We keep getting asked by small builders of robots and gantries for a servo motor they can order from our catalogue and bolt on: a 1.1 kW AC servo with a holding brake, an absolute encoder and a timing pulley already fitted. I expect 3,000 a year. It should cost us no more than €480 to make, harness included. Rated 5.3 N m at 2,000 rpm, 15 N m peak, with 500 N of belt pull. The customer's controller gives 200 V three-phase (9 A rated, 26 A peak), 24 V for the brake, and 5 V plus a 3 V battery for the encoder.

It bolts to a steel plate of about 400 x 400 x 20 mm, cut for an IEC FF130 motor (110 mm bore, four M8 screws on a 130 mm circle). The belt is a 16 mm wide T5 on 32 teeth, centred 40 mm ahead of the face. There's 330 mm behind the face and 135 mm across for the body, and 120 mm above the shaft with cables included; one side is open for cables. Keep it under 12 kg so one person can lift it into place. Shops run to 40 °C, with dust and oil mist.

With the power off it must hold 8 N m, with no more than 0.5 mm of play at the belt. After a power cut it must still know its turns, and its angle to 0.1 degrees, without homing. Customers should be able to unplug it, and we should be able to change a brake or an encoder without pulling the rotor. We turn, mill, wind and assemble here, and have a laser and presses. Outside we can get castings, forgings, extrusions, plastic and rubber mouldings, sintered parts, gear cutting, grinding and circuit boards.

## Design

**What the belt and the drive ask**

The pitch radius is 32 × 5 / 2π = 25.5 mm, so rated torque pulls 208 N on the belt and peak torque 589 N. The 500 N rating therefore covers continuous running, and the shaft must also stand short pulls above it. At 9 A the motor needs 5.3 / 9 = 0.59 N m/A; 15 N m then takes 25.4 A of the 26 A available.

**Getting the torque into 330 mm**

| Choice | Taken | Alternative | Why it loses |
|---|---|---|---|
| Magnets | Sm2Co17, 1.13 T, 3.5 mm thick | ferrite, about 0.4 T | the 96 mm stack would grow to about 270 mm |
| Cooling | fins and the mounting plate | fan | about 40 mm more makes 336 mm, and it draws in oily dust |
| Housing | extruded, then bored | pressure die casting | at €60,000 against €3,000 of tooling over 9,000 motors, €6.70 each against €0.33 |
| Brake | behind the rear bearing | ahead of the rotor | changing it means pulling the rotor, and lining dust reaches the air gap |
| Encoder | on its own bearings | disc straight on the shaft | heat and end play use up its 0.3 mm gap |

The cost aim decides the housing. Tooling costs are my assumptions.

The stator has 24 slots and 192 laminations of 0.5 mm, with a 51 mm bore. The banded rotor measures 49.8 mm, which leaves a 0.6 mm gap. Twelve magnets sit in three rows, skewed 5 degrees from row to row against cogging. Samarium-cobalt also loses less flux with heat than neodymium.

The stack is shrunk into the housing with at least 0.089 mm of grip. At 95 °C the aluminium outgrows it by 11 × 10⁻⁶ × 90 × 75 = 0.074 mm, so it still holds. A dog-point screw also keys it. Eight fins a side end at 113 mm, inside the 120 mm flange.

**A belt hung ahead of the bearings**

The front 6205 sits in the flange, just behind the seal, and fixes the shaft lengthwise. The rear 6204 floats against a wave spring, since frame and shaft grow differently.

- Bearing load: 500 × 214.5 / 164 = 654 N in front. With a 14 kN rating, fatigue life is (14,000 / 654)³ million turns, about 80,000 h at 2,000 rpm.
- Shaft bending: 500 N × 39 mm on the 20 mm diameter gives 25 MPa, or about 29 MPa at 589 N. Even tripled for the sharp step there, 88 MPa is well under the 250 MPa or so that C45 stands in reversed bending.
- Pulley key: only 11.5 mm of its straight length lies in the pulley. At 15 N m it bears 1,580 N / (11.5 × 2.5) = 55 MPa, which C45 carries, as it yields above 300 MPa.

A hub screwed to the pulley and to the shaft's end sets the pulley lengthwise.

**Holding with the power off**

Six springs of 85 N press an armature on a lined disc. With a friction coefficient of 0.355, two faces at 27 mm mean radius hold 0.355 × 510 × 2 × 0.027 = 9.8 N m. The 24 V coil must beat about 536 N when the armature is lifted. I estimate 740 N hot on a low supply, still to be tested.

The disc slides on a hexagon with 0.06 mm of play, and the armature rides on three spacers with 0.1 mm. Together that is 0.61 degrees, or 0.27 mm at the belt. Shims set the gap between 0.2 and 0.25 mm, and thinner ones take up wear.

**Reading an angle on a shaft that grows**

Between front bearing and encoder, the frame outgrows the shaft by 11 × 10⁻⁶ × 226 × 73 = 0.18 mm when warm. The encoder is therefore a unit on two 6801 bearings, riding on the shaft's tail. A 0.3 mm stainless leaf stops it turning and lets it move lengthwise. Twelve Gray tracks give 360 / 4,096 = 0.088 degrees. A ring magnet and battery-fed sensors on the boards, not drawn here, count turns with the power off.

**Pieces, materials and processes**

| Pieces | Material | Process | What it asks of the shape |
|---|---|---|---|
| Housing | 6063-T6 | extruded, bored, tapped | one section throughout |
| Front flange | A356 | gravity die-cast, turned | 1.1 mm stock; thick sections cast sound |
| Encoder cover | A356 | gravity die-cast on a sand core | the core forms the cable box |
| Rear bracket, drum, encoder base | A380 | pressure die-cast, machined | draft, thin walls, 0.5 mm stock |
| Laminations | M400-50A | stamped | 576,000 a year pay for the die |
| Shaft | C45 | turned, seats ground | steps toward both ends |
| Rotor core, brake hub | C45 | turned, then drilled or milled | through bores |
| Brake body | S235 | turned, milled | open coil groove |
| Armature, brake plate, retainer | S235 | laser-cut, then machined | flat blanks, no tooling |
| Cable plate, lid, pulley flanges | DC01 | laser-cut | flat |
| Lead cover | DC01 | drawn | rounded corners |
| Pulley | C45 | turned, hobbed | ends open to the hob |
| Lead bush | NBR | moulded | holes along one direction |
| Gaskets | NBR | die-cut | flat |

Bearings, seals, magnets, coil wire, optics, plugs and screws are bought.

**Cables under a 120 mm ceiling**

The cable plate's top lies 69 mm above the shaft. A straight gland about 20 mm high, then a bend of four cable diameters, would reach about 132 mm. An elbow gland turns the encoder cable at once and keeps it to about 107 mm. The six power and brake leads leave through a rubber bush, and a tie on the housing takes their pull. All join in a spiral wrap on the open side and end in two latching plugs.

**Building and servicing it**

1. Wind, varnish and shrink in the stator.
2. Build the rotor with its front bearing and flange, and slide it in from the front.
3. Fit the rear bracket, then the brake, shimmed on the bench.
4. Fit the drum, then the encoder, centred on the bench.
5. Hold the rotor on a pole with direct current, turn the spindle to zero and tighten its screw.
6. Fit cover, cables, seal and pulley.

Encoder and brake come off from the rear, each as a unit, with the rotor in place. Spring pins let flange, bracket, brake and drum fit only one way.

**Check against the brief**

| Target | Verdict |
|---|---|
| 5.3 N m at 2,000 rpm, 9 A, 40 °C | to be tested; I estimate 180 W of loss and a 93 °C frame on the stated plate |
| 15 N m peak | torque to be tested at 25.4 A; the belt then pulls 589 N, which the motor carries: 88 MPa at the shaft's step, and 589 × 214.5 / 164 = 770 N on a front bearing good for 7,800 N at rest. The slack side's tension adds to this, but both would stand double. Whether a 16 mm T5 belt stands that pull is still to be checked with its maker |
| 500 N belt pull | met; 75 MPa at the shaft's step against about 250 MPa, and about 80,000 h of fatigue life on the front bearing. Its grease gives out sooner at 93 °C; the maker must say when |
| Hold 8 N m | to be tested; 9.8 N m calculated |
| Play at the belt, 0.5 mm | to be tested; 0.27 mm from hexagon and spacers when new, plus whatever the two keys add |
| Angle to 0.1 degrees, turns kept | to be tested; steps of 0.088 degrees. The turn sensors must first be chosen and drawn |
| FF130 plate, T5 belt at 40 mm | met; 110 mm spigot, 9 mm holes for the M8 screws |
| 330 mm behind, 135 mm across, 120 mm above | met; 296, 120 and about 107 mm |
| 12 kg | to be weighed; about 10 kg |
| Dust and oil mist | to be tested; lip seals, gaskets, no fan. The bare joints at flange, bracket and drum and the stator screw's thread need a sealant, not in the model yet, and the NBR shaft seal must become FKM if its lip passes 100 °C |
| Unplugs; brake and encoder change with the rotor in | met; two latching plugs, and cover, encoder, drum and brake come off rearward while both bearings hold the rotor |
| €480 | not costed; the extruded housing and laser-cut flat pieces serve it, but parts, tooling and bench time must be priced before release |

Weak spots still open: the rating depends on the mounting plate, which the catalogue must specify. The brake hub's hexagon is unhardened, so play will grow with wear; hub and disc must be hardened. The brake key bears 1,150 N / (5 × 2) = 115 MPa at full holding torque, under half of C45's yield. The encoder needs centring within 0.005 mm under a microscope, which costs bench time. Its logic board runs near 85 °C by estimate, and a thermistor stops the drive at 95 °C.

And a hazard: at 93 °C the frame burns a hand that touches it. A bought hot-surface sign, 30 mm wide, is therefore glued on top of the housing, between the flange and the rating plate. A sign stops no hand, so the manual, still to be written, must have builders guard the motor wherever hands can reach; a guard holds in some heat, so they must check the frame's temperature with it on.

design.py (build123d, millimetres) builds the pieces and their assembly, and ends with product, the parts list, where each made piece names the folder of its shop programs. Its other words: bodies: what moves as one, the first standing still; joins: how the copies of a body hold; joints: a tree, each at 0 in the pose drawn; after: joints that move first; flexible: thin and springy; stops: copies that meet at the end of a range; springs: their two ends; cables: drawn only; order: each copy with the way it comes from, and how far; show: about six seconds of the product at work; stands: false if it is held, hung or bolted down; mounted: what a wall, door or bench holds; in_place: wound, tied or threaded where it sits; carries: the load of its use; yearly: how many are made in a year; spec: the ratings, loads, sizes and flows of such a product; drives: what moves each axis; tools: tool points with their payload; tolerances: datums, sizes and fits that matter, by piece. Part 1 of 3:

FILE: design.py
"""AC servo motor, 1.1 kW, with holding brake, multi-turn absolute encoder and timing pulley."""

import math

from build123d import *


# Round pieces are built about their own Z, which points to the rear; their Y is up, and angles run from X (the far side) toward Y.
# Names that end in _AT are distances behind the mounting face. Sections are corners (r, z) or (r, z, corner radius).
PITCH = {3: 0.5, 4: 0.7, 5: 0.8}
CLEARANCE = {3: 3.4, 4: 4.5, 5: 5.5}
STOCK, GRAVITY_STOCK = 0.5, 1.1  # on the machined faces of a pressure and a gravity die casting
LEAD_IN, EDGE = 0.5, 0.3
CORE_FIT, BALANCE_FIT, SHRINK_FIT = 0.04, 0.08, 0.1  # on the diameter, all put on hot: core and balance rings on the shaft, housing on the stator
BEARING_GRIP = 0.004
STACK_BAND = (0, 0.095)  # on the lamination's outside: the die is cut at the low limit and wears larger, so the housing still grips when hot
SLIP, EASY_SLIP = 0.04, 0.15  # play of pilots and registers: H7 on g6, and H8 on e8 for drum and cover, which centre no bearing
GASKET_T, GASKET_GAP = 1, 0.8
WASHER_T = 1
PIN, PIN_SEAT, PIN_PLAY = (3, 8), 4, 0.2  # ISO 8752 spring pins clock the frame's parts: diameter and length, how deep they are driven, play in the mating hole
BONDED_SEAL = (4.9, 8.6, 1)  # bore, outside, thickness: under the M4 heads whose holes lead inside


def ring_of(radius, angles):
    return [(radius * math.cos(math.radians(a)), radius * math.sin(math.radians(a))) for a in angles]


def corners_of(x, y):
    return [(x, y), (-x, y), (-x, -y), (x, -y)]


# Front flange: IEC 72 face FF130
FLANGE_W, FLANGE_T, FLANGE_CORNER_D = 120, 10, 155
AXIS_HEIGHT = FLANGE_W / 2
SPIGOT_D, SPIGOT_H = 110, 3
MOUNT_CIRCLE, MOUNT_HOLE = 130, 9
MOUNT_HOLES = ring_of(MOUNT_CIRCLE / 2, (45, 135, 225, 315))
FACE_HOLE, FACE_HOLE_DEPTH, FACE_HOLES = 5, 6, ring_of(MOUNT_CIRCLE / 2, [146])
DISH_D, DISH_FLOOR, STEP_D, STEP_H = 103, 3, 68, 0.5
BOSS_D, BOSS_H = 51, 12
SEAL = (20, 32, 7)  # bore, outside, width: DIN 3760
SEAL_LIP_D = 27
FRONT_BEARING, FRONT_BEARING_AT = (25, 52, 15), 3  # 6205
FLANGE_HUB_END = FRONT_BEARING_AT + FRONT_BEARING[2] - 0.1  # the retainer bears on the ring first
COLLAR_D, WALL = 101, 4
RETAINER_R, RETAINER_ANGLES = 40, (90, 210, 330)
RETAINER_SCREWS = ring_of(RETAINER_R, RETAINER_ANGLES)
RETAINER_SINK_D, RETAINER_SEAT = 11, 7
RETAINER_T, RETAINER_D, RETAINER_BORE, RETAINER_EAR = 4, 64, 44, 4
RETAINER_LIP, RETAINER_LIP_D, RETAINER_GRIP = 2, 59, 0.02  # the lip holds it on the bearing's outer ring while the flange goes on
RETAINER_PIN_ANGLE = 270
RETAINER_PIN, = ring_of(RETAINER_R, [RETAINER_PIN_ANGLE])
FLANGE_SEAT_END = FLANGE_HUB_END - RETAINER_LIP
FRAME_PIN = (28.5, -44)  # in both ends of one rib
TIE_SCREWS = corners_of(30.5, 53)  # M5, into the housing's ribs from both ends
TIE_SINK_D, TIE_SEAT, TIE_THREAD = 10, 4.5, 14

# Housing
HOUSING_AT, HOUSING_L = 13.5, 160
TUBE_D, EXTRUDED_BORE = 99, 88
TOP, DECK_W, RIB_IN, RIB_OUT = 57.5, 39, 24.5, 35
FINS, FIN_PITCH, FIN_T, FIN_TIP = 8, 8.25, 2.2, 56.5
FRONT_REGISTER_D, REAR_REGISTER_D, REGISTER_L = 89, 90.5, 4
LEAD_WINDOW_AT, LEAD_WINDOW = 157, (15, 20, 4.5)  # width, length, corner radius
RATING_PLATE_AT, RATING_PLATE = 79, (25, 35, 0.3)
HOT_SIGN_AT, HOT_SIGN = 34, (18.5, 1.5, 0.2)  # a triangle: from its middle to its corners, corner radius, thickness
ANCHOR_SCREW, ANCHOR_REACH = (4, 116.5), 8.7  # on the deck: toward the near side, behind the mounting face; the leads lie so far beyond it

# Stator: 4 poles, 24 slots
STATOR_AT, STATOR_D, STATOR_BORE = 47, 90, 51
LAMINATIONS, LAMINATION_T = 192, 0.5
STACK_L = LAMINATIONS * LAMINATION_T
SLOTS, TOOTH_W, SLOT_MOUTH = 24, 3.3, 2
SLOT_NECK_R, SLOT_TOP_R, SLOT_BOTTOM_R, SLOT_CORNER = 26.3, 26.9, 36.5, 1.5
NOTCH_R, NOTCH_D = 45.5, 4  # four along the stack: three take a weld, the lowest the stator screw's point
STATOR_SCREW_AT, STATOR_SCREW_TIP = STATOR_AT + STACK_L / 2, 44
STATOR_SCREW = (4, 12, 2.5, 2)  # ISO 4028: thread, length, and its point's diameter and length
LINER_T, LINER_CUFF, WEDGE_T = 0.25, 3, 0.8
LINER_SEAM, LINER_SHORT = 0.04, 0.5  # its two lips are folded over each other under the wedge, and each ends so far from the other side: 3.5 of creepage
COIL_TOP_R = SLOT_TOP_R + WEDGE_T + 2 * LINER_T + LINER_SEAM
COILS, COIL_SPAN = 6, 6  # a group lies in two neighbouring slots, and returns six further on
LINK_D = 1.8  # over its sleeve
INNER_TIER, OUTER_TIER = (37, 42.3, 3.2, 14.2), (27.8, 39.3, 14.8, 21)  # coil ends: r from, to; z from, to beyond the stack
COIL_CORNER, COIL_SPREAD = 2.5, 6  # a coil end reaches so many degrees past its slots
LACING_LOOPS, LACING_T, LACING_ARC = 12, 0.3, 4  # over every other tooth

# Rotor
CORE_BORE, CORE_D, MAGNET_T, BAND_T = 26, 42, 3.5, 0.4
POLES, MAGNET_ROWS, MAGNET_ARC = 4, 3, 75.5  # north and south outward in turn
MAGNET_SKEW = 360 / SLOTS / MAGNET_ROWS  # from row to row, against cogging
MAGNET_PIN, MAGNET_PIN_SEAT = (5, 6), 3  # one in each gap of each row sets pitch and skew, with 0.3 of play
MAGNET_PLACES = [(360 / POLES * k + MAGNET_SKEW * (row - 1), row * STACK_L / MAGNET_ROWS) for k in range(POLES) for row in range(MAGNET_ROWS)]  # angle, z on the core
MAGNET_PIN_SEATS = [Rot(0, 0, angle + 180 / POLES) * Pos(CORE_D / 2, 0, z + STACK_L / MAGNET_ROWS / 2) * Rot(0, 90, 0) for angle, z in MAGNET_PLACES]
BALANCE_T, BALANCE_D, BALANCE_BORE = 4, 48, CORE_BORE + CORE_FIT - BALANCE_FIT

# Rear bracket
BRACKET_AT = HOUSING_AT + HOUSING_L
BRACKET_D, BRACKET_T, BRACKET_NECK_D, BRACKET_NECK = 112, 8, 103, 1.5
LUG_W, LUG_R, LUG_T, LUG_CORNER = 13, 67, 7, 3.6
REAR_BEARING, REAR_BEARING_AT = (20, 47, 14), 167.5  # 6204
WAVE_SPRING = (39.4, 47.04, 0.5, 2, 4)  # bore, outside, strip, fitted height, waves; it clings in its bore, is 3.8 high when free and presses with 130 N
BRACKET_WEB, BRACKET_WEB_T, BRACKET_BACK, BRACKET_BORE, DRUM_THREAD = 3.5, 3.5, 13.5, 28, 9.7
DRUM_REGISTER_D, DRUM_REGISTER_L = 105, 3
DRUM_PIN = (DRUM_REGISTER_D / 2, 0)  # half sunk in the register, it keys the drum
BRAKE_LEAD_HOLE, BRAKE_LEAD_R = 8, 32.5  # the brake's plug passes through

# Brake: six springs of 85 N on two faces at a mean radius of 27 hold 9.8 N m; the coil pulls 970 N cold, and 740 N hot on 21.6 V
BRAKE_AT, BRAKE_D, BRAKE_L, BRAKE_BORE = BRACKET_AT + BRACKET_BACK, 80, 22, 22.5
COIL_GROOVE = (19.5, 29, 16)  # r from, to, depth
BRAKE_PILOT_L = 2
COIL_LEAD_HOLE, COIL_LEAD_Z, COIL_TAIL_D = 5, 8.6, 1  # from the coil up to the rim, where it takes the socket's shank
BRAKE_SOCKET, BRAKE_SOCKET_SHANK, BRAKE_PLUG = (7.4, 5.8, 6), 7, (5.8, 4.2, 8)  # across, along the shaft, high
BRAKE_RING_R, BRAKE_SCREW_ANGLES, SPACER_ANGLES = 35.2, (30, 150, 270), (90, 210, 330)
BRAKE_SCREWS, BRAKE_SCREW_SEAT, BRAKE_SINK_D = ring_of(BRAKE_RING_R, BRAKE_SCREW_ANGLES), 12, 7.5
BRAKE_PIN, = ring_of(BRAKE_RING_R, SPACER_ANGLES[1:2])
SCREW_NOTCH = 8  # in armature and plate, so that the brake goes on and comes off as a whole
SPRINGS = ring_of(34.5, range(0, 360, 60))
SPRING_D, SPRING_WIRE, SPRING_COILS, SPRING_L, SPRING_FREE, SPRING_POCKET = 8.2, 1.4, 7, 17, 21.8, 8.6
SPACERS, SPACER_D, SPACER_BORE, SPACER_THREAD = ring_of(BRAKE_RING_R, SPACER_ANGLES), 7, 4.2, 7
BRAKE_GAP, ARMATURE_T = 0.25, 4.8
SHIM_T = 0.2  # picked from 0.04 to 0.4, in steps of 0.02, to suit the bonded disc: it sets the gap between 0.2 and 0.25, and a thinner one takes up wear at 0.32
DISC_D, DISC_T, LINING_BORE, LINING_T, BOND_T = 62, 2.8, 46, 1.5, 0.05
HEX_PLAY, NOTCH_PLAY = 0.06, 0.1  # the closed brake lets the shaft rock 0.45 degrees on the hexagon and 0.16 on the spacers
BRAKE_PLATE_T, BRAKE_PLATE_BORE = 3.8, 40
ARMATURE_AT = BRAKE_AT + BRAKE_L + BRAKE_GAP
DISC_AT = ARMATURE_AT + ARMATURE_T + LINING_T + BOND_T
BRAKE_PLATE_AT = DISC_AT + DISC_T + BOND_T + LINING_T
SPACER_L = BRAKE_PLATE_AT - BRAKE_AT - BRAKE_L - SHIM_T
BRAKE_HUB_AT, BRAKE_HUB_L, BRAKE_HUB_D, BRAKE_HUB_BORE = 214.7, 11, 32, 17
BRAKE_HUB_AF, BRAKE_HEX_L = 28, 5.5
BRAKE_KEY = (5, 10, 3, 2.3)  # DIN 6885 A: width, length, depth in the shaft, depth in the hub

# Drum
DRUM_AT, DRUM_D, DRUM_REAR_D, DRUM_L = BRACKET_AT + BRACKET_T, 112.4, 110.6, 47
DRUM_STEP_D, DRUM_FACE = 103, 50.5
DRUM_SPIGOT_D, DRUM_BACK, DRUM_RECESS_D = 94.5, 56.5, 88  # the cover bottoms on the spigot as its gasket is squeezed
DRUM_FLOOR, DRUM_WALL, DRUM_BORE, DRUM_HUB_END = 47.5, 3.5, 19, 54
DUST_SEAL = (12, 22, 5)
LONG_SCREW_R, COVER_SCREW_ANGLES = 43.5, (41, 139, 270)
DRUM_SCREWS, DRUM_SCREW_SEAT, DRUM_SINK_D = ring_of(42.5, (109, 220, 340)), 52, 7.5  # uneven, so that they fit one way
COVER_SCREWS = ring_of(LONG_SCREW_R, COVER_SCREW_ANGLES)

# Encoder. It is a unit on two bearings of its own and rides on the shaft's tail; a leaf keeps it from turning.
# The leaf takes the shaft's growth and end play (0.5 at 2 N and 130 MPa), and with the air round the unit it is the barrier against the drum's heat.
COUPLING_AT, COUPLING_T, COUPLING_R, COUPLING_W = 236, 0.3, 27.5, 2.5
EAR_R, EAR_ANGLES, EAR_TRIM, EAR_W, EAR_NECK = 40, (10, 170), 5, 7.2, 8  # the ears fit one way, and their slots trim the phase by 5 degrees either way
EAR_SCREWS, COUPLING_SCREWS = ring_of(EAR_R, EAR_ANGLES), ring_of(COUPLING_R, (90, 270))
DISC_HUB_AT, DISC_HUB_BORE, DISC_HUB_L, DISC_HUB_DEPTH, DISC_HUB_WEB = 236.5, 8, 22, 15.5, 2.5
ENCODER_BEARING, BEARING_LEAD, BEARING_LAND, BASE_BORE = (12, 21, 5), 3, 3, 19  # 6801: the first lies so far behind the hub's nose, and the base's shoulder parts them
BEARING_BOND = 0.02  # play for the glue round the outer rings
ENCODER_CLIP, ENCODER_SPRING = (11.5, 1, 15), (12.2, 15, 0.2, 0.9, 3)  # the wave washer is 1.6 high when free, and preloads the pair with 20 N
BASE_BOSS_L = 2 * ENCODER_BEARING[2] + BEARING_LAND
BASE_AT, BASE_D, BASE_T, BASE_BOSS_D = DISC_HUB_AT + BEARING_LEAD + BASE_BOSS_L, 74, 3, 28  # its origin is its rear face
POSTS, POST_TOP, POST_D, POST_THREAD = corners_of(25, 21), 7.5, 6, 6
# Twelve Gray tracks and three clear reference tracks, 0.8 apart: each collimated lamp lights four and one of them, through the grating and then the disc
TRACK_R, LAMP_PITCH, LAMP_STAGGER = 22, 4, 3.5
LAMPS = [(TRACK_R + k * LAMP_PITCH, LAMP_STAGGER * (1 - 2 * abs(k))) for k in (-1, 0, 1)]
LAMP, LAMP_BORE, LAMP_SEAT = (4.65, 5.4, 6), 4.8, -6.8  # TO-18: can, flange, height over the lens
LAMP_SCREWS, LAMP_HEADER, HEADER_HOLE = [(20, -14), (20, 14)], (29, -13), 6.5
GRATING, NEST_DEPTH, CODE_GAP = (15, 13, 1.5, 2), 0.3, 0.3  # length, width, thickness, corner radius
CENTRING = 0.2  # play of grating and disc: both are set to the unit's own axis within 0.005 under a microscope, and their glue is then cured by light
CODE_DISC_AT, CODE_DISC_D, CODE_DISC_T = BASE_AT - NEST_DEPTH + GRATING[2] + CODE_GAP, 57, 1.5
DISC_SEAT_D, DISC_NECK_D, DISC_COLLAR_D, RING_MAGNET = 20, 14, 14.5, (20, 3)
ARRAY = (16, 12, 3.5)  # its cells are 0.7 wide, behind windows of 0.45
BOARD_T, BOARD_D, BOARD_HOLE, BOARD_BORE = 1.6, 73, 3.4, 8  # the hub's screw and its key pass through the bore
BOARD_SPACER, SPACER_AF, SPACER_STUD = 11, 5.5, 6
LAMP_BOARD = [(14.8, -18.5, 2), (28.5, -18.5, 2), (32.5, -14.5, 2), (32.5, 14.5, 2), (28.5, 18.5, 2), (14.8, 18.5, 2)]
LAMP_BOARD_AT, SENSOR_BOARD_AT = BASE_AT + LAMP_SEAT - BOARD_T, BASE_AT + POST_TOP
LOGIC_BOARD_AT = SENSOR_BOARD_AT + BOARD_T + BOARD_SPACER
STACK_HEADER_Y = -26
TAB_W, TAB_TOP = 26, 42  # the logic board's tab holds the socket up in the cable box, 24 under the opening
SOCKET, ENCODER_PLUG, PLUG_DEPTH = (23.9, 7.6, 4.8), (22.2, 3.4, 7), 4.5
SOCKET_Y = TAB_TOP - SOCKET[1] / 2

# Encoder cover
COVER_AT, COVER_L = DRUM_AT + DRUM_FACE + GASKET_GAP, 63
COVER_RIM_D, COVER_RIM_L, COVER_D, COVER_REAR_D, COVER_WALL = 101, 11.5, 87, 85, 3
COVER_RIB_W, COVER_RIB_END, COVER_SEAT, COVER_SINK_D = 17.5, 61.5, 56.5, 10
COVER_RIB_FOOT, COVER_BLEND = 4, 1.5
BOX_W, BOX_TOP, BOX_END = 42.5, 66, 55.5
SLOPE_FOOT, SLOPE_ANGLE = 48, 50
PLATE_Z, PLATE, PLATE_SCREWS = 35.3, (40, 40, 2.5), corners_of(14, 14.5)
BOX_OPENING = (29, 24, 4.5)  # a finger puts the plug in through it once the cover is on
LID_UP, LID_T, LID_SCREWS = 13.5, 2, [(-10.5, 0), (10.5, 0)]
LID = [(-8.5, -10, 2), (8.5, -10, 2), (18.5, 0, 5), (8.5, 9.5, 2), (-8.5, 9.5, 2), (-18.5, 0, 5)]
LID_OPENING, LID_SEAT_FROM = 11, 3.4  # the slope is milled from so far up, which leaves the rim and its gasket face whole
ELBOW_R, ELBOW_ANGLE, ELBOW_TURN, ELBOW_BACK, ELBOW_WALL = 28.5, 50, 22, 1.5, 0.9
GROMMET_THREAD, GROMMET_TAIL, GROMMET_NUT = (16, 1.5), 5, (19, 3)  # M16 x 1.5, and its lock nut under the plate
CORES_LOOP_R = 11  # slack in the box, to plug the cable in before its plate is down
TIE_T, TIE_HEAD = 1, (4.5, 3.5)  # cable ties: strap; head, square and high
JACKET_TIE_W, ANCHOR_W, ANCHOR_EYE = 2.5, 4.8, (9, 2)

# Lead cover and its bush: Y points to the rear, Z up
LEAD_COVER_AT, LEAD_COVER = 153, (DECK_W, 41, 7)
LEAD_COVER_T, LEAD_COVER_EDGE, LEAD_COVER_CORNER, SKIRT_GAP = 1, 3, 5, 0.2
LEAD_SCREWS, DECK_THREAD = corners_of(14, 13.5), 7
BUSH_TOWER_Y, BUSH_TOWER = -1.5, (13, 19, 11.5)
BUSH_BOSS_Y, BUSH_BOSS = 11, (9, 9)
POWER_LEAD_D, BRAKE_LEAD_D, ENCODER_CABLE_D, ENCODER_CORES_D = 3.2, 1.8, 9.5, 3.6
BUSH_GRIP = 0.4  # the holes are so much under their leads
POWER_HOLES = {"earth": (0, -5.5), "U": (-3.5, -1.5), "W": (3.5, -1.5), "V": (0, 4)}
BRAKE_HOLES = {"plus": (-1.5, 11.5), "minus": (1.5, 11.5)}
LEAD_CROWNS = {"earth": (-6, -15.5, 17.5), "U": (-11.5, -11.5, 18), "W": (3.5, -17, 19.5), "V": (-10, -12, 23), "plus": (-5, -9.5, 27), "minus": (-3.5, -10.5, 27)}
EARTH_SCREW_Y, EARTH_POCKET = -11.5, 4.8  # on a spot that stays bare
M4_ON_DECK, M4_THREAD = [(0, LEAD_COVER_AT + EARTH_SCREW_Y), ANCHOR_SCREW], 8
EARTH_WASHER, LUG_SHEET, LUG_BARREL = (4.3, 8, 0.5), 0.8, (3.4, 4)

# Shaft
SHAFT_END, SHAFT_D, SEAL_TRACK_AT = -45, 19, -13
KEY_AT, KEY = -29, (6, 28, 3.5, 2.8)  # DIN 6885 A: width, length, depth in the shaft, depth in the hub
CENTRE_THREAD = 10
FRONT_CLIP, REAR_CLIP = (23.9, 1.2, 30), (16.2, 1, 21.5)  # DIN 471: groove, thickness, outside
SHAFT_TAIL, TAIL_THREAD = DISC_HUB_AT + DISC_HUB_DEPTH - 1, 10  # M4
SHAFT_STEPS = [  # diameter, where it ends
    (SHAFT_D - 0.01, SEAL_TRACK_AT),
    (SEAL[0], -1),
    (FRONT_BEARING[0] + BEARING_GRIP, FRONT_BEARING_AT + FRONT_BEARING[2]),
    (31, STATOR_AT - BALANCE_T),
    (CORE_BORE + CORE_FIT, STATOR_AT + STACK_L + BALANCE_T),
    (25.6, REAR_BEARING_AT),
    (REAR_BEARING[0] + BEARING_GRIP, REAR_BEARING_AT + REAR_BEARING[2] + 1),
    (19.5, BRAKE_HUB_AT),
    (BRAKE_HUB_BORE - 0.01, BRAKE_HUB_AT + BRAKE_HUB_L + 2.8),
    (DUST_SEAL[0], DISC_HUB_AT),
    (DISC_HUB_BORE - 0.01, SHAFT_TAIL),
]

PULLEY_AT, PULLEY_L, PULLEY_D, TEETH = -51.5, 23, 50.1, 32
GROOVE_DEPTH, GROOVE_FLOOR, FLANK_ANGLE = 1.95, 1.5, 25
GUIDE_D, GUIDE_T, GUIDE_SEAT_D, GUIDE_LIP = 60, 1.5, 42, 0.5
PULLEY_HUB_D, PULLEY_HUB_L = 44, 11.5
PULLEY_SCREWS, PULLEY_THREAD = ring_of(15.5, (45, 135, 225, 315)), 7
HUB_SINKS = {4: (8, 4.5), 5: (10, 6)}  # counterbores: diameter, depth

# Harness: points in the motor's frame, Z from the axis
WRAP_T, WRAP_GAP, WRAP_TURNS = 0.6, 0.8, 14
WRAP_D, WRAP_WIDE_D, ENTRY_TURN, ENTRY_GAP = 18.5, 21, 7, 18  # it opens after seven turns to take in the encoder cable
WRAP_PATH = [(109, -7, 80), (117, -17, 83), (126, -31, 87), (143, -55, 91.5), (150, -69, 91), (154, -81, 86), (156.5, -92, 77), (159, -100, 62),
             (159, -101.5, 47), (157, -99, 33), (155, -93, 14), (155, -85, -7), (156, -76.5, -31), (157, -72, -50.5)]
ENCODER_CABLE_PATH = [(242, -10, 93), (223, -27, 100.5), (205, -42, 102), (186, -77, 92), (172, -92, 82), (164, -99, 66)]
SIGNAL_PLUG, SIGNAL_WAYS, SIGNAL_PLUG_OUT = (17.6, 13.4, 16, 2.7), (4, 3), 7  # width, height, length, corner radius; its nose stands out of the wrap
POWER_PLUG, POWER_WAYS = (13.8, 9.6, 20, 0.8), (3, 2)
POWER_PLUG_BACK, POWER_PLUG_ASIDE = 44, 2.6  # it is stowed under the wrap's last turns: so far from their end, and from their middle
JACKET_BACK = 60  # the encoder cable's jacket ends so far from the wrap's end, and its screened cores go on
WAY_PITCH, LATCH = 4.2, (3.4, 1, 1)  # width, thickness, gap

UP = (Align.CENTER, Align.CENTER, Align.MIN)
DOWN = (Align.CENTER, Align.CENTER, Align.MAX)


def outline(corners, plane=Plane.XY):
    """A face through corners (u, v) or (u, v, corner radius)."""
    with BuildSketch(plane) as sketch:
        Polygon(*[c[:2] for c in corners], align=None)
        for u, v, radius in (c for c in corners if len(c) > 2):
            fillet(sketch.vertices().sort_by_distance((u, v, 0))[0], radius)
    return sketch.sketch


def both_sides(half):
    """An outline that is symmetric about X."""
    return half + [(x, -y, *corner) for x, y, *corner in reversed(half)]


def section(corners):
    """Half of a round piece's section."""
    return outline(corners, Plane.XZ)


def sleeve(bore, outside, length, edge=0, start=0):
    """The section of a ring, with its edges chamfered."""
    a, b, end = bore / 2, outside / 2, start + length
    if not edge:
        return [(a, start), (b, start), (b, end), (a, end)]
    return [(a, start + edge), (a + edge, start), (b - edge, start), (b, start + edge), (b, end - edge), (b - edge, end), (a + edge, end), (a, end - edge)]


def holes(spots, d, start, end):
    """Holes along Z, from start to end."""
    with Locations([(x, y, min(start, end)) for x, y in spots]):
        Cylinder(d / 2, abs(end - start), align=UP, mode=Mode.SUBTRACT)


def tapped_holes(spots, d, start, end):
    """Blind threads along Z, drilled three pitches deeper."""
    holes(spots, d, start, end)
    holes(spots, d - PITCH[d], end, end + math.copysign(3 * PITCH[d], end - start))


PIN_HOLE_D, PIN_ROOM = PIN[0] + PIN_PLAY, PIN[1] - PIN_SEAT + 0.5


def pin_seat(spot, face, way):
    """The hole that a spring pin is driven into."""
    holes([spot], PIN[0], face, face + way * PIN_SEAT)


def pin_hole(spot, face, way):
    """The hole that finds it."""
    holes([spot], PIN_HOLE_D, face, face + way * PIN_ROOM)


def bosses(spots, d, wall, end, draft=2, foot=1):
    """Cast bosses along Z, d across at their end, that blend into a wall."""
    root, below = d / 2 + abs(end - wall) * math.tan(math.radians(draft)), wall - math.copysign(1, end - wall)
    boss = revolve(section([(0, below), (root + foot, below), (root + foot, wall), (root, wall, foot), (d / 2, end), (0, end)]), Axis.Z, mode=Mode.PRIVATE)
    with Locations(spots):
        add(boss)


# ---------------------------------------------------------------- frame

# What the lathe leaves of each casting: the outside from the axis outward, and the bores from their mouths inward
FLANGE_FRONT = [(SEAL[1] / 2 - 4.5, -BOSS_H), (BOSS_D / 2 + 2, -BOSS_H), (BOSS_D / 2 + 2, -SPIGOT_H), (SPIGOT_D / 2 - LEAD_IN, -SPIGOT_H), (SPIGOT_D / 2 - 0.01, LEAD_IN - SPIGOT_H), (SPIGOT_D / 2 - 0.01, 0), (FLANGE_CORNER_D / 2 + 1, 0)]
FLANGE_REAR = [(33, FLANGE_HUB_END), ((FRONT_REGISTER_D - SLIP) / 2 - LEAD_IN, FLANGE_HUB_END), ((FRONT_REGISTER_D - SLIP) / 2, FLANGE_HUB_END - LEAD_IN), ((FRONT_REGISTER_D - SLIP) / 2, HOUSING_AT), (70, HOUSING_AT)]
FLANGE_SEAL_BORE = [(SEAL[1] / 2 + LEAD_IN, -BOSS_H), (SEAL[1] / 2, LEAD_IN - BOSS_H), (SEAL[1] / 2, SEAL[2] - BOSS_H), (SEAL_LIP_D / 2, SEAL[2] - BOSS_H), (SEAL_LIP_D / 2, -2)]
FLANGE_BEARING_BORE = [(32, FLANGE_SEAT_END), (FRONT_BEARING[1] / 2 + LEAD_IN, FLANGE_SEAT_END), (FRONT_BEARING[1] / 2, FLANGE_SEAT_END - LEAD_IN), (FRONT_BEARING[1] / 2, FRONT_BEARING_AT), (21, FRONT_BEARING_AT)]


def turned_off(profile, way, bore=False):
    """The section of what the lathe takes off beyond a profile; way is -1 in front, 1 behind."""
    (r0, z0), (r1, z1) = profile[0], profile[-1]
    far = way * (max(way * z for _, z in profile) + 3)
    return section([*profile, (0, z1), (0, far), (r0, far)] if bore else [*profile, (r1, far), (r0, far)])


def flange_casting():
    """A gravity die casting, parted at the plate's rear face."""
    stock, floor = GRAVITY_STOCK, DISH_FLOOR + WALL
    hub_end, seat_end, lip = FLANGE_HUB_END + stock, FLANGE_SEAT_END + stock, SEAL[2] - BOSS_H
    with BuildPart() as casting:
        with BuildSketch(Plane.XY.offset(FLANGE_T)):
            Rectangle(FLANGE_W, FLANGE_W)
            Circle(FLANGE_CORNER_D / 2, mode=Mode.INTERSECT)
        with BuildSketch(Plane.XY.offset(-stock)):
            Rectangle(FLANGE_W - 0.5, FLANGE_W - 0.5)
            Circle(FLANGE_CORNER_D / 2 - 0.25, mode=Mode.INTERSECT)
        loft(ruled=True)
        with BuildSketch(Plane.XY.offset(FLANGE_T)):  # pads that carry the housing's ribs
            with Locations(corners_of((RIB_IN + RIB_OUT) / 2, TOP - 12)):
                RectangleRounded(RIB_OUT - RIB_IN + 0.4, 24.4, 1)
        extrude(amount=HOUSING_AT + stock - FLANGE_T, taper=3)
        holes([(0, 0)], COLLAR_D - 2, -stock, hub_end)
        revolve(section([
            (SEAL_LIP_D / 2 - stock, lip - stock), (SEAL[1] / 2 - stock - 0.4, lip - stock), (SEAL[1] / 2 - stock, -BOSS_H - stock),
            (BOSS_D / 2 - 0.2, -BOSS_H - stock), (BOSS_D / 2 + 0.2, -STEP_H, 0.8), (STEP_D / 2, -STEP_H), (STEP_D / 2 + 2, DISH_FLOOR, 1.5),
            (DISH_D / 2 - 2.5, DISH_FLOOR, 2.5), (DISH_D / 2, -SPIGOT_H - stock), (SPIGOT_D / 2 + stock, -SPIGOT_H - stock), (SPIGOT_D / 2 + stock + 0.2, -stock),
            (SPIGOT_D / 2 + stock + 0.2, FLANGE_T), (COLLAR_D / 2 + 0.1, FLANGE_T), (COLLAR_D / 2 - 0.1, HOUSING_AT + stock),
            (FRONT_REGISTER_D / 2 + stock + 0.2, HOUSING_AT + stock), (FRONT_REGISTER_D / 2 + stock, hub_end), (42, hub_end), (41.3, floor, 1.5),
            (31, floor, 1.5), (30.3, seat_end), (FRONT_BEARING[1] / 2 - stock, seat_end), (FRONT_BEARING[1] / 2 - stock - 0.6, FRONT_BEARING_AT + stock),
            (22, FRONT_BEARING_AT + stock), (21, -3, 2), (SEAL_LIP_D / 2 - stock, -3)]), Axis.Z)
        bosses(RETAINER_SCREWS, RETAINER_SINK_D + 3, floor, RETAINER_SEAT + 3, draft=5)
        bosses(RETAINER_SCREWS, 8.5, RETAINER_SEAT + 3, hub_end, foot=1.5)
        bosses([RETAINER_PIN], 8, floor, hub_end, foot=1.5)
    return casting.part


def make_front_flange():
    with BuildPart() as flange:
        add(flange_casting())
        revolve(turned_off(FLANGE_REAR, 1), Axis.Z, mode=Mode.SUBTRACT)
        revolve(turned_off(FLANGE_BEARING_BORE, 1, bore=True), Axis.Z, mode=Mode.SUBTRACT)
        revolve(turned_off(FLANGE_FRONT, -1), Axis.Z, mode=Mode.SUBTRACT)
        revolve(turned_off(FLANGE_SEAL_BORE, -1, bore=True), Axis.Z, mode=Mode.SUBTRACT)
        holes(MOUNT_HOLES, MOUNT_HOLE, 0, FLANGE_T)
        holes(FACE_HOLES, FACE_HOLE, 0, FACE_HOLE_DEPTH)
        holes(TIE_SCREWS, CLEARANCE[5], 0, HOUSING_AT)
        holes(TIE_SCREWS, TIE_SINK_D, 0, TIE_SEAT)
        holes(RETAINER_SCREWS, CLEARANCE[4], 0, FLANGE_HUB_END)
        holes(RETAINER_SCREWS, RETAINER_SINK_D, 0, RETAINER_SEAT)
        pin_hole(RETAINER_PIN, FLANGE_HUB_END, -1)
        pin_hole(FRAME_PIN, HOUSING_AT, -1)
    return flange.part


HOUSING_BORE = [  # from the rear mouth forward: register, stator seat with its shoulder, front register
    (REAR_REGISTER_D / 2 + LEAD_IN, HOUSING_L), (REAR_REGISTER_D / 2, HOUSING_L - LEAD_IN), (REAR_REGISTER_D / 2, STATOR_AT + STACK_L - HOUSING_AT + 2),
    (STATOR_D / 2, STATOR_AT + STACK_L - HOUSING_AT + 1), (STATOR_D / 2, STATOR_AT - HOUSING_AT), (FRONT_REGISTER_D / 2, STATOR_AT - HOUSING_AT), (FRONT_REGISTER_D / 2, 0)]
DECK = Plane((0, TOP, -HOUSING_AT), x_dir=(-1, 0, 0), z_dir=(0, 1, 0))  # the housing's top face; its Y is the distance behind the mounting face


def housing_profile():
    """The extrusion: a tube with fins on both sides, and a deck between two ribs above and below."""
    with BuildSketch() as profile:
        Circle(TUBE_D / 2)
        RectangleRounded(DECK_W, 2 * TOP, 0.8)
        with GridLocations(RIB_IN + RIB_OUT, 0, 2, 1):
            RectangleRounded(RIB_OUT - RIB_IN, 2 * TOP, 0.8)
        with GridLocations(0, FIN_PITCH, 1, FINS):
            SlotOverall(2 * FIN_TIP, FIN_T)
        Circle(EXTRUDED_BORE / 2, mode=Mode.SUBTRACT)
        fillet([v for v in profile.vertices() if abs(math.hypot(v.X, v.Y) - TUBE_D / 2) < 1e-4], 0.8)
    return profile.sketch


def make_housing():
    with BuildPart() as housing:
        extrude(housing_profile(), HOUSING_L)
        revolve(turned_off(HOUSING_BORE, 1, bore=True), Axis.Z, mode=Mode.SUBTRACT)
        with Locations((0, 0, 0)):
            Cone(FRONT_REGISTER_D / 2 + LEAD_IN, FRONT_REGISTER_D / 2, LEAD_IN, align=UP, mode=Mode.SUBTRACT)
        tapped_holes(TIE_SCREWS, 5, 0, TIE_THREAD)
        tapped_holes(TIE_SCREWS, 5, HOUSING_L, HOUSING_L - TIE_THREAD)
        pin_seat(FRAME_PIN, 0, 1)
        pin_seat(FRAME_PIN, HOUSING_L, -1)
        with BuildSketch(DECK):
            with Locations((0, LEAD_WINDOW_AT)):
                RectangleRounded(*LEAD_WINDOW)
        extrude(amount=-15, mode=Mode.SUBTRACT)
        with Locations(DECK * Pos(0, LEAD_COVER_AT)):
            tapped_holes(LEAD_SCREWS, 3, 0, -DECK_THREAD)
        with Locations(DECK):
            tapped_holes(M4_ON_DECK, 4, 0, -M4_THREAD)
        with Locations(Plane.XZ):
            holes([(0, STATOR_SCREW_AT - HOUSING_AT)], STATOR_SCREW[0], STATOR_SCREW_TIP, TOP)
    return housing.part


def make_rating_plate():
    with BuildPart() as plate:
        with BuildSketch():
            RectangleRounded(*RATING_PLATE[:2], 0.5)
        extrude(amount=RATING_PLATE[2])
    return plate.part


def make_hot_surface_sign():
    """The frame runs at about 93 C."""
    reach, corner, thickness = HOT_SIGN
    with BuildPart() as sign:
        extrude(outline([(x, y, corner) for x, y in ring_of(reach, (90, 210, 330))]), thickness)
    return sign.part


BEARING_MOUTH = REAR_BEARING_AT - BRACKET_AT
BEARING_FLOOR = BEARING_MOUTH + REAR_BEARING[2] + WAVE_SPRING[3]
BRACKET_FRONT = [(REAR_BEARING[1] / 2 - 3, BEARING_MOUTH), (30, BEARING_MOUTH), (30, -REGISTER_L), ((REAR_REGISTER_D - SLIP) / 2 - LEAD_IN, -REGISTER_L), ((REAR_REGISTER_D - SLIP) / 2, LEAD_IN - REGISTER_L), ((REAR_REGISTER_D - SLIP) / 2, 0), (LUG_R + 2, 0)]
BRACKET_REAR = [(BRACKET_BORE / 2 - 2, BRACKET_BACK), (49, BRACKET_BACK), (49, BRACKET_T + DRUM_REGISTER_L), ((DRUM_REGISTER_D - EASY_SLIP) / 2 - LEAD_IN, BRACKET_T + DRUM_REGISTER_L), ((DRUM_REGISTER_D - EASY_SLIP) / 2, BRACKET_T + DRUM_REGISTER_L - LEAD_IN), ((DRUM_REGISTER_D - EASY_SLIP) / 2, BRACKET_T), (BRACKET_D / 2 + 1.5, BRACKET_T)]
BRACKET_PILOT_BORE = [(BRACKET_BORE / 2 + EDGE, BRACKET_BACK), (BRACKET_BORE / 2, BRACKET_BACK - EDGE), (BRACKET_BORE / 2, BEARING_FLOOR)]
DRUM_PIN_FLOOR = BRACKET_T + DRUM_REGISTER_L - PIN[1]
BRACKET_BEARING_BORE = [(REAR_BEARING[1] / 2 + LEAD_IN, BEARING_MOUTH), (REAR_BEARING[1] / 2, BEARING_MOUTH + LEAD_IN), (REAR_BEARING[1] / 2, BEARING_FLOOR), (18, BEARING_FLOOR)]


def bracket_casting():
    """Parted where the rim begins."""
    back, web, web_back = BRACKET_BACK + STOCK, BRACKET_WEB, BRACKET_WEB + BRACKET_WEB_T
    with BuildPart() as casting:
        revolve(section([
            (BRACKET_BORE / 2 - 0.6, BEARING_FLOOR + 0.8), (18.4, BEARING_FLOOR + 0.8), (18.6, BEARING_FLOOR - STOCK), (REAR_BEARING[1] / 2 - 0.85, BEARING_FLOOR - STOCK, 0.6),
            (REAR_BEARING[1] / 2 - 0.2, BEARING_MOUTH - STOCK), (27.3, BEARING_MOUTH - STOCK), (27.8, web, 1), (41.3, web, 1.5), (41.8, -REGISTER_L - STOCK),
            (REAR_REGISTER_D / 2 + 0.4, -REGISTER_L - STOCK), (REAR_REGISTER_D / 2 + 0.6, -STOCK, 0.6), (BRACKET_NECK_D / 2 - 0.1, -STOCK), (BRACKET_NECK_D / 2, BRACKET_NECK, 0.6),
            (BRACKET_D / 2 + 0.1, BRACKET_NECK), (BRACKET_D / 2 - 0.1, BRACKET_T + STOCK), (DRUM_REGISTER_D / 2 + 0.6, BRACKET_T + STOCK, 0.6),
            (DRUM_REGISTER_D / 2 + 0.4, BRACKET_T + DRUM_REGISTER_L + STOCK), (49.8, BRACKET_T + DRUM_REGISTER_L + STOCK), (49.3, web_back, 1),
            (27.4, web_back, 1), (27, back), (BRACKET_BORE / 2 - 0.4, back)]), Axis.Z)
        for x, y in TIE_SCREWS:
            with BuildSketch(Plane.XY.offset(BRACKET_NECK).rotated((0, 0, math.degrees(math.atan2(y, x))))) as lug:
                with Locations((LUG_R - 10, 0)):
                    RectangleRounded(20, LUG_W, LUG_CORNER)
            extrude(lug.sketch, LUG_T - BRACKET_NECK, taper=2)
            extrude(lug.sketch, -BRACKET_NECK - STOCK, taper=3)
        bosses(BRAKE_SCREWS + DRUM_SCREWS, 9, web_back, back)
        bosses([BRAKE_PIN], 7, web_back, back)
        bosses([(0.95 * x, 0.95 * y) for x, y in DRUM_SCREWS], 8, web, -STOCK, draft=4)
        with Locations([(x, y, back) for x, y in DRUM_SCREWS]):  # cored leads for the threads
            Cone(1.25, 1.5, 7.5, align=DOWN, mode=Mode.SUBTRACT)
    return casting.part


def make_rear_bracket():
    with BuildPart() as bracket:
        add(bracket_casting())
        revolve(turned_off(BRACKET_REAR, 1), Axis.Z, mode=Mode.SUBTRACT)
        revolve(turned_off(BRACKET_FRONT, -1), Axis.Z, mode=Mode.SUBTRACT)
        revolve(turned_off(BRACKET_BEARING_BORE, -1, bore=True), Axis.Z, mode=Mode.SUBTRACT)
        revolve(turned_off(BRACKET_PILOT_BORE, 1, bore=True), Axis.Z, mode=Mode.SUBTRACT)
        holes(TIE_SCREWS, CLEARANCE[5], 0, LUG_T)
        holes([(0, BRAKE_LEAD_R)], BRAKE_LEAD_HOLE, 0, BRACKET_T + 1)
        pin_hole(FRAME_PIN, 0, 1)
        pin_seat(BRAKE_PIN, BRACKET_BACK, -1)
        holes([DRUM_PIN], PIN[0], DRUM_PIN_FLOOR, BRACKET_BACK)
        holes(BRAKE_SCREWS, 4, 0, BRACKET_BACK)
        tapped_holes(DRUM_SCREWS, 4, BRACKET_BACK, BRACKET_BACK - DRUM_THREAD)
    return bracket.part


DRUM_FRONT = [(DRUM_REGISTER_D / 2 - 3, 0), (DRUM_D / 2 + 1.5, 0)]
DRUM_MOUTH = [(DRUM_REGISTER_D / 2 + LEAD_IN, 0), (DRUM_REGISTER_D / 2, LEAD_IN), (DRUM_REGISTER_D / 2, DRUM_REGISTER_L + 1), (DRUM_REGISTER_D / 2 - 1.5, DRUM_REGISTER_L + 2.5)]
DRUM_REAR = [(DRUM_RECESS_D / 2 - 9, DRUM_BACK), ((DRUM_SPIGOT_D - EASY_SLIP) / 2 - LEAD_IN, DRUM_BACK), ((DRUM_SPIGOT_D - EASY_SLIP) / 2, DRUM_BACK - LEAD_IN), ((DRUM_SPIGOT_D - EASY_SLIP) / 2, DRUM_FACE), (DRUM_STEP_D / 2 + 1.5, DRUM_FACE)]
DUST_SEAL_SEAT, EAR_SEAT = DRUM_HUB_END - DUST_SEAL[2], COUPLING_AT - DRUM_AT
DRUM_SEAL_BORE = [(DUST_SEAL[1] / 2 + LEAD_IN, DRUM_HUB_END), (DUST_SEAL[1] / 2, DRUM_HUB_END - LEAD_IN), (DUST_SEAL[1] / 2, DUST_SEAL_SEAT), (DRUM_BORE / 2 - 0.5, DUST_SEAL_SEAT)]
DRUM_NOTCH = (PIN_HOLE_D + 2, PIN_HOLE_D, DRUM_REGISTER_L + 1)  # for the pin: length, width, depth
DRUM_NOTCH_X = DRUM_PIN[0] + (PIN_HOLE_D - DRUM_NOTCH[0]) / 2


def drum_casting():
    """Parted at its mouth."""
    back, outer, recess = DRUM_BACK + STOCK, DRUM_FLOOR + DRUM_WALL, DRUM_RECESS_D / 2
    with BuildPart() as lobes:  # inside the spigot
        for spots, d, end in ((COVER_SCREWS, 9, back), (DRUM_SCREWS, 11.5, back), (EAR_SCREWS, 9.5, EAR_SEAT)):
            bosses(spots, d, outer - 0.1, end, draft=4, foot=0.8)
        Cylinder(recess + 2, back, align=UP, mode=Mode.INTERSECT)
    with BuildPart() as casting:
        revolve(section([
            (DRUM_REGISTER_D / 2 - 0.3, -STOCK), (DRUM_D / 2, -STOCK), (DRUM_REAR_D / 2, DRUM_L, 1.5), (DRUM_STEP_D / 2 + 0.1, DRUM_L, 0.6), (DRUM_STEP_D / 2 - 0.1, DRUM_FACE + STOCK),
            (DRUM_SPIGOT_D / 2 + 0.6, DRUM_FACE + STOCK, 0.6), (DRUM_SPIGOT_D / 2 + 0.35, back), (recess + 0.4, back), (recess, outer, 1), (14.5, outer, 1), (14.2, DRUM_HUB_END),
            (DUST_SEAL[1] / 2 - 0.3, DRUM_HUB_END), (DUST_SEAL[1] / 2 - 0.7, DUST_SEAL_SEAT + STOCK, 0.6), (DRUM_BORE / 2 - 1, DUST_SEAL_SEAT + STOCK), (DRUM_BORE / 2 - 0.8, DRUM_FLOOR),
            (46.5, DRUM_FLOOR, 1.5), (47.5, DRUM_L - 3.3), (50.9, DRUM_L - 3.3, 1.5)]), Axis.Z)
        add(lobes.part)
        with Locations([(x, y, back) for x, y in DRUM_SCREWS]):  # cored for the heads
            Cone(DRUM_SINK_D / 2 - 0.7, DRUM_SINK_D / 2 - 0.3, DRUM_BACK - DRUM_SCREW_SEAT, align=DOWN, mode=Mode.SUBTRACT)
    return casting.part


def make_drum():
    with BuildPart() as drum:
        add(drum_casting())
        revolve(turned_off(DRUM_FRONT, -1), Axis.Z, mode=Mode.SUBTRACT)
        revolve(turned_off(DRUM_MOUTH, -1, bore=True), Axis.Z, mode=Mode.SUBTRACT)
        revolve(turned_off(DRUM_REAR, 1), Axis.Z, mode=Mode.SUBTRACT)
        revolve(turned_off(DRUM_SEAL_BORE, 1, bore=True), Axis.Z, mode=Mode.SUBTRACT)
        holes([(0, 0)], DRUM_BORE, DRUM_FLOOR, DRUM_BACK)
        holes(DRUM_SCREWS, CLEARANCE[4], DRUM_FLOOR, DRUM_BACK)
        holes(DRUM_SCREWS, DRUM_SINK_D, DRUM_SCREW_SEAT, DRUM_BACK)
        holes(COVER_SCREWS, 4, DRUM_FLOOR, DRUM_BACK)
        holes(EAR_SCREWS, 3, DRUM_FLOOR, EAR_SEAT)
        with BuildSketch():
            with Locations((DRUM_NOTCH_X, 0)):
                SlotOverall(*DRUM_NOTCH[:2])
        extrude(amount=DRUM_NOTCH[2], mode=Mode.SUBTRACT)
    return drum.part


# ---------------------------------------------------------------- covers and lead exits

BOX_DECK = Plane((0, BOX_TOP, PLATE_Z), x_dir=(-1, 0, 0), z_dir=(0, 1, 0))
SLOPE = Plane((0, SLOPE_FOOT, 0), x_dir=(-1, 0, 0), z_dir=(0, math.cos(math.radians(SLOPE_ANGLE)), -math.sin(math.radians(SLOPE_ANGLE))))
LID_SEAT = SLOPE.shift_origin(SLOPE.origin + SLOPE.y_dir * LID_UP)
BOX_WALL, COVER_SCREW_DEPTH = 5, 7
COVER_FRONT = [(DRUM_SPIGOT_D / 2 - 3, 0), (SLOPE_FOOT + 8, 0)]
COVER_STOP, COVER_STOP_R = DRUM_BACK - DRUM_FACE - GASKET_GAP, 44.7  # the shoulder that meets the drum's spigot
COVER_MOUTH = [(DRUM_SPIGOT_D / 2 + LEAD_IN, 0), (DRUM_SPIGOT_D / 2, LEAD_IN), (DRUM_SPIGOT_D / 2, COVER_STOP), (COVER_STOP_R - 1, COVER_STOP)]

def tapered_block(width, low, high, start, end, narrowing, corner, angle=90):
    """A block along Z from radius low to high, which points toward angle and narrows to the rear."""
    with BuildPart() as block:
        for z, less in ((start, 0), (end, narrowing)):
            with BuildSketch(Plane.XY.offset(z).rotated((0, 0, angle))):
                with Locations(((low + high - less) / 2, 0)):
                    RectangleRounded(high - less - low, width - 2 * less, corner)
        loft(ruled=True)
    return block.part


def over_lid_seat(start):
    """What lies over the milled part of the slope, from start outward."""
    with BuildPart() as over:
        with Locations(SLOPE * Pos(0, LID_SEAT_FROM, start)):
            Box(2 * BOX_W, 2 * LID_UP + 10, 30, align=(Align.CENTER, Align.MIN, Align.MIN))
    return over.part


def over_slope_foot():
    """What lies over the slope's foot, which stays as cast."""
    with BuildPart() as over:
        with Locations(SLOPE * Pos(0, LID_SEAT_FROM)):
            Box(2 * BOX_W, 10, 30, align=(Align.CENTER, Align.MAX, Align.MIN))
    return over.part


def cover_outside():
    root = (COVER_RIB_W + 1) / 2
    rib = both_sides([(1, -root - COVER_RIB_FOOT), (COVER_RIM_L, -root - COVER_RIB_FOOT), (COVER_RIM_L, 0.2 - root, COVER_RIB_FOOT), (COVER_RIB_END, 1.1 - root, 1)])
    with BuildPart() as ribs:
        for x, y in ring_of(1, COVER_SCREW_ANGLES):
            extrude(outline(rib, Plane((35 * x, 35 * y, 0), x_dir=(0, 0, 1), z_dir=(x, y, 0))), 20, dir=(x, y, 0))
        revolve(section([(0, 0), (COVER_RIM_D / 2 - 0.1, 0), (COVER_RIM_D / 2 - 1.1, COVER_RIB_END, 1), (0, COVER_RIB_END)]), Axis.Z, mode=Mode.INTERSECT)
    with BuildPart() as box:
        add(tapered_block(BOX_W, 30, BOX_TOP + GRAVITY_STOCK + 0.7, -GRAVITY_STOCK, BOX_END, 1, 1.5))
        add([over_lid_seat(GRAVITY_STOCK), over_slope_foot()], mode=Mode.SUBTRACT)
        fillet(box.faces().sort_by(Axis.Z)[-1].edges(), 1.2)
    with BuildPart() as outside:
        revolve(section([(0, -GRAVITY_STOCK), (COVER_RIM_D / 2 + 0.1, -GRAVITY_STOCK), (COVER_RIM_D / 2 - 0.2, COVER_RIM_L, 1.5), (COVER_D / 2, COVER_RIM_L), (COVER_REAR_D / 2, COVER_L, 3), (0, COVER_L)]), Axis.Z)
        add([ribs.part, box.part])
        on_barrel = [edge for edge in outside.edges() if abs(math.hypot(edge.center().X, edge.center().Y) - (COVER_D + COVER_REAR_D) / 4) < 0.6]
        fillet([edge for edge in on_barrel if edge.center().Z < COVER_RIB_END], COVER_BLEND)
    return outside.part


def cover_room():
    """What the sand core forms: the encoder's room, a channel for each long screw, and the cable box."""
    with BuildPart() as box:
        add(tapered_block(BOX_W - 2 * COVER_WALL - 1, 25, BOX_TOP - BOX_WALL, 4, BOX_END - COVER_WALL - 0.5, 0.9, 3))
        split(bisect_by=SLOPE.offset(-BOX_WALL), keep=Keep.BOTTOM)
    back = COVER_L - COVER_WALL - 0.5
    with BuildPart() as backing:  # the wall goes round the relief for each screw's head
        bosses(COVER_SCREWS, COVER_SINK_D + 2 * COVER_WALL + 0.5, back, COVER_SEAT - WALL, draft=3, foot=1.5)
    with BuildPart() as room:
        revolve(section([(0, -GRAVITY_STOCK), (DRUM_SPIGOT_D / 2 - GRAVITY_STOCK, -GRAVITY_STOCK), (DRUM_SPIGOT_D / 2 - GRAVITY_STOCK - 0.2, COVER_STOP - 1.8), (COVER_STOP_R, COVER_STOP - 0.6),
                         (COVER_STOP_R - 0.2, COVER_RIM_L - COVER_WALL - 0.3, 1.2), (COVER_D / 2 - COVER_WALL - 0.2, COVER_RIM_L - COVER_WALL - 0.3, 2),
                         (COVER_REAR_D / 2 - COVER_WALL - 0.2, back, 2), (0, back)]), Axis.Z)
        add(box.part)
        for angle in COVER_SCREW_ANGLES:
            add(tapered_block(COVER_RIB_W - 2 * COVER_WALL - 1, 33, LONG_SCREW_R + 3.2, 4, COVER_SEAT - WALL, 0.6, 4, angle))
        add(backing.part, mode=Mode.SUBTRACT)
    return room.part


def make_encoder_cover():
    with BuildPart() as cover:
        add(cover_outside())
        add(cover_room(), mode=Mode.SUBTRACT)
        split(bisect_by=Plane.XY, keep=Keep.TOP)
        revolve(turned_off(COVER_MOUTH, -1, bore=True), Axis.Z, mode=Mode.SUBTRACT)
        split(bisect_by=BOX_DECK, keep=Keep.BOTTOM)
        add(over_lid_seat(0), mode=Mode.SUBTRACT)
        holes(COVER_SCREWS, CLEARANCE[4], COVER_SEAT - WALL - 2, COVER_L)
        for angle in COVER_SCREW_ANGLES:  # reliefs for the screws' heads
            with BuildSketch(Plane.XY.offset(COVER_SEAT).rotated((0, 0, angle))):
                SlotCenterPoint((LONG_SCREW_R + 6, 0), (LONG_SCREW_R, 0), COVER_SINK_D)
            extrude(amount=COVER_L - COVER_SEAT, mode=Mode.SUBTRACT)
        with BuildSketch(BOX_DECK):
            RectangleRounded(*BOX_OPENING)
        extrude(amount=-COVER_SCREW_DEPTH, mode=Mode.SUBTRACT)
        with Locations(BOX_DECK):
            holes(PLATE_SCREWS, 3, 0, -COVER_SCREW_DEPTH)
        with Locations(LID_SEAT):
            holes([(0, 0)], LID_OPENING, 0, -COVER_SCREW_DEPTH)
            holes(LID_SCREWS, 3, 0, -COVER_SCREW_DEPTH)
    return cover.part


def make_cover_gasket():
    with BuildPart() as gasket:
        revolve(section(sleeve(DRUM_SPIGOT_D + 0.2, COVER_RIM_D, GASKET_T)), Axis.Z)
    return gasket.part


def cable_plate(thickness):
    with BuildPart() as plate:
        with BuildSketch():
            RectangleRounded(*PLATE[:2], 2)
        extrude(amount=thickness)
        holes(PLATE_SCREWS, CLEARANCE[3], 0, thickness)
    return plate.part


def make_cable_plate():
    with BuildPart() as plate:
        add(cable_plate(PLATE[2]))
        holes([(0, 0)], GROMMET_THREAD[0] + 0.2, 0, PLATE[2])
    return plate.part


def make_cable_plate_gasket():
    with BuildPart() as gasket:
        add(cable_plate(GASKET_T))
        with BuildSketch():
            RectangleRounded(*BOX_OPENING)
        extrude(amount=GASKET_T, mode=Mode.SUBTRACT)
    return gasket.part


def lid(thickness):
    with BuildPart() as plate:
        extrude(outline(LID), thickness)
        holes(LID_SCREWS, CLEARANCE[3], 0, thickness)
    return plate.part


def make_lid():
    return lid(LID_T)


def make_lid_gasket():
    with BuildPart() as gasket:
        add(lid(GASKET_T))
        holes([(0, 0)], LID_OPENING, 0, GASKET_T)
    return gasket.part


ELBOW = Axis((0, ELBOW_BACK - ELBOW_R, -GROMMET_TAIL), (1, 0, 0))


def along_elbow(angle):
    """A place on the cable's axis whose Z points outward."""
    return Pos(ELBOW.position) * Rot(angle, 0, 0) * Pos(0, ELBOW_R)


def make_elbow_grommet():
    """Moulded onto 25 of the cable's jacket; a lock nut draws its flange onto the cable plate, and takes the pull."""
    stem, top = GROMMET_THREAD[0] / 2, PLATE[2]
    with BuildPart() as grommet:
        revolve(section([(0, -GROMMET_TAIL), (stem - LEAD_IN, -GROMMET_TAIL), (stem, LEAD_IN - GROMMET_TAIL), (stem, top), (12.8, top),
                         (12.3, top + 2, 0.8), (10.2, top + 2), (9.6, top + 4.5, 1.2), (0, top + 4.5)]), Axis.Z)
        for wall, mode in ((ELBOW_WALL, Mode.ADD), (0, Mode.SUBTRACT)):
            with BuildSketch(along_elbow(0)):
                Circle(ENCODER_CABLE_D / 2 + wall)
            revolve(axis=ELBOW, revolution_arc=ELBOW_ANGLE, mode=mode)
    return grommet.part


def make_jacket_tie():
    """Drawn tight round the elbow's lip."""
    r = ENCODER_CABLE_D / 2 + ELBOW_WALL - 0.04
    with BuildPart() as tie:
        Cylinder(r + TIE_T, JACKET_TIE_W)
        with Locations((r + TIE_HEAD[1] / 2 + 0.2, 0)):
            Box(TIE_HEAD[1], TIE_HEAD[0], TIE_HEAD[0])
        Cylinder(r, TIE_HEAD[0], mode=Mode.SUBTRACT)
    return tie.part


STRAND = POWER_LEAD_D / 2
STRANDS = {"U": (-STRAND, STRAND), "V": (STRAND, STRAND), "W": (STRAND, -STRAND), "earth": (-STRAND, -STRAND), "plus": (4, BRAKE_LEAD_D / 2), "minus": (4, -BRAKE_LEAD_D / 2)}  # up, across
IN_ANCHOR = (ANCHOR_REACH, 0, ANCHOR_EYE[1] + 2 * STRAND - 0.1)


def make_lead_anchor():
    """A cable tie with an eye, screwed to the deck. It is drawn a little tighter than the six leads, and takes a pull on the harness."""
    half, low, high = 2 * STRAND - 0.1, 0.1 - 2 * STRAND, STRANDS["plus"][0] + BRAKE_LEAD_D / 2 - 0.1

    def loop(more):
        return outline([(-half - more, low - more, STRAND + more), (half + more, low - more, STRAND + more), (half + more, high + more, 2.6 + more), (-half - more, high + more, 2.6 + more)],
                       Plane(IN_ANCHOR, x_dir=(1, 0, 0), z_dir=(0, -1, 0)))

    with BuildPart() as anchor:
        with BuildSketch():
            Circle(ANCHOR_EYE[0] / 2)
            Rectangle(ANCHOR_REACH + half, ANCHOR_W + 2, align=(Align.MIN, Align.CENTER))
        extrude(amount=ANCHOR_EYE[1])
        extrude(loop(TIE_T), ANCHOR_W / 2, both=True)
        extrude(loop(0), ANCHOR_W, both=True, mode=Mode.SUBTRACT)
        holes([(0, 0)], CLEARANCE[4], 0, ANCHOR_EYE[1])
    return anchor.part


def make_brake_grommet():
    """Slit, so that it goes round the leads; it snaps into the rear bracket's web."""
    bore, waist, lip = BRAKE_LEAD_HOLE / 2 - 0.9, BRAKE_LEAD_HOLE / 2, BRAKE_LEAD_HOLE / 2 + 0.6
    with BuildPart() as grommet:
        revolve(section([(bore, -1), (waist, -1), (lip, 0), (waist, 0), (waist, BRACKET_WEB_T), (lip, BRACKET_WEB_T), (lip, BRACKET_WEB_T + 0.8), (bore, BRACKET_WEB_T + 0.8)]), Axis.Z)
    return grommet.part


def bush_tower_outline(more=0):
    """The raised part of the lead bush, and the window for it."""
    with BuildSketch() as tower:
        with Locations((0, BUSH_TOWER_Y)):
            RectangleRounded(BUSH_TOWER[0] + 2 * more, BUSH_TOWER[1] + 2 * more, 3 + more)
        with Locations((0, BUSH_BOSS_Y)):
            Circle(BUSH_BOSS[0] / 2 + more)
    return tower.sketch


def lead_cover_form(less=0):
    """The drawn shape, filled, with its faces set in by less."""
    width, length, height = LEAD_COVER
    with BuildPart() as form:
        with BuildSketch(Plane.XY.offset(SKIRT_GAP)):
            RectangleRounded(width - 2 * less, length - 2 * less, LEAD_COVER_CORNER - less)
        extrude(amount=height - less - SKIRT_GAP)
        fillet(form.faces().sort_by(Axis.Z)[-1].edges(), LEAD_COVER_EDGE - less)
    return form.part


def make_lead_cover():
    """A tray drawn from sheet, open downward."""
    with BuildPart() as cover:
        add(lead_cover_form())
        add(lead_cover_form(LEAD_COVER_T), mode=Mode.SUBTRACT)
        holes(LEAD_SCREWS, CLEARANCE[3], 0, LEAD_COVER[2])
        extrude(bush_tower_outline(0.3), LEAD_COVER[2], mode=Mode.SUBTRACT)
    return cover.part


BUSH_PAD = (LEAD_COVER[0] - 5, LEAD_COVER[1] - 5, LEAD_COVER[2] - LEAD_COVER_T + 0.7)  # the cover squeezes it by 0.7, and by 0.9 when its skirt meets the deck
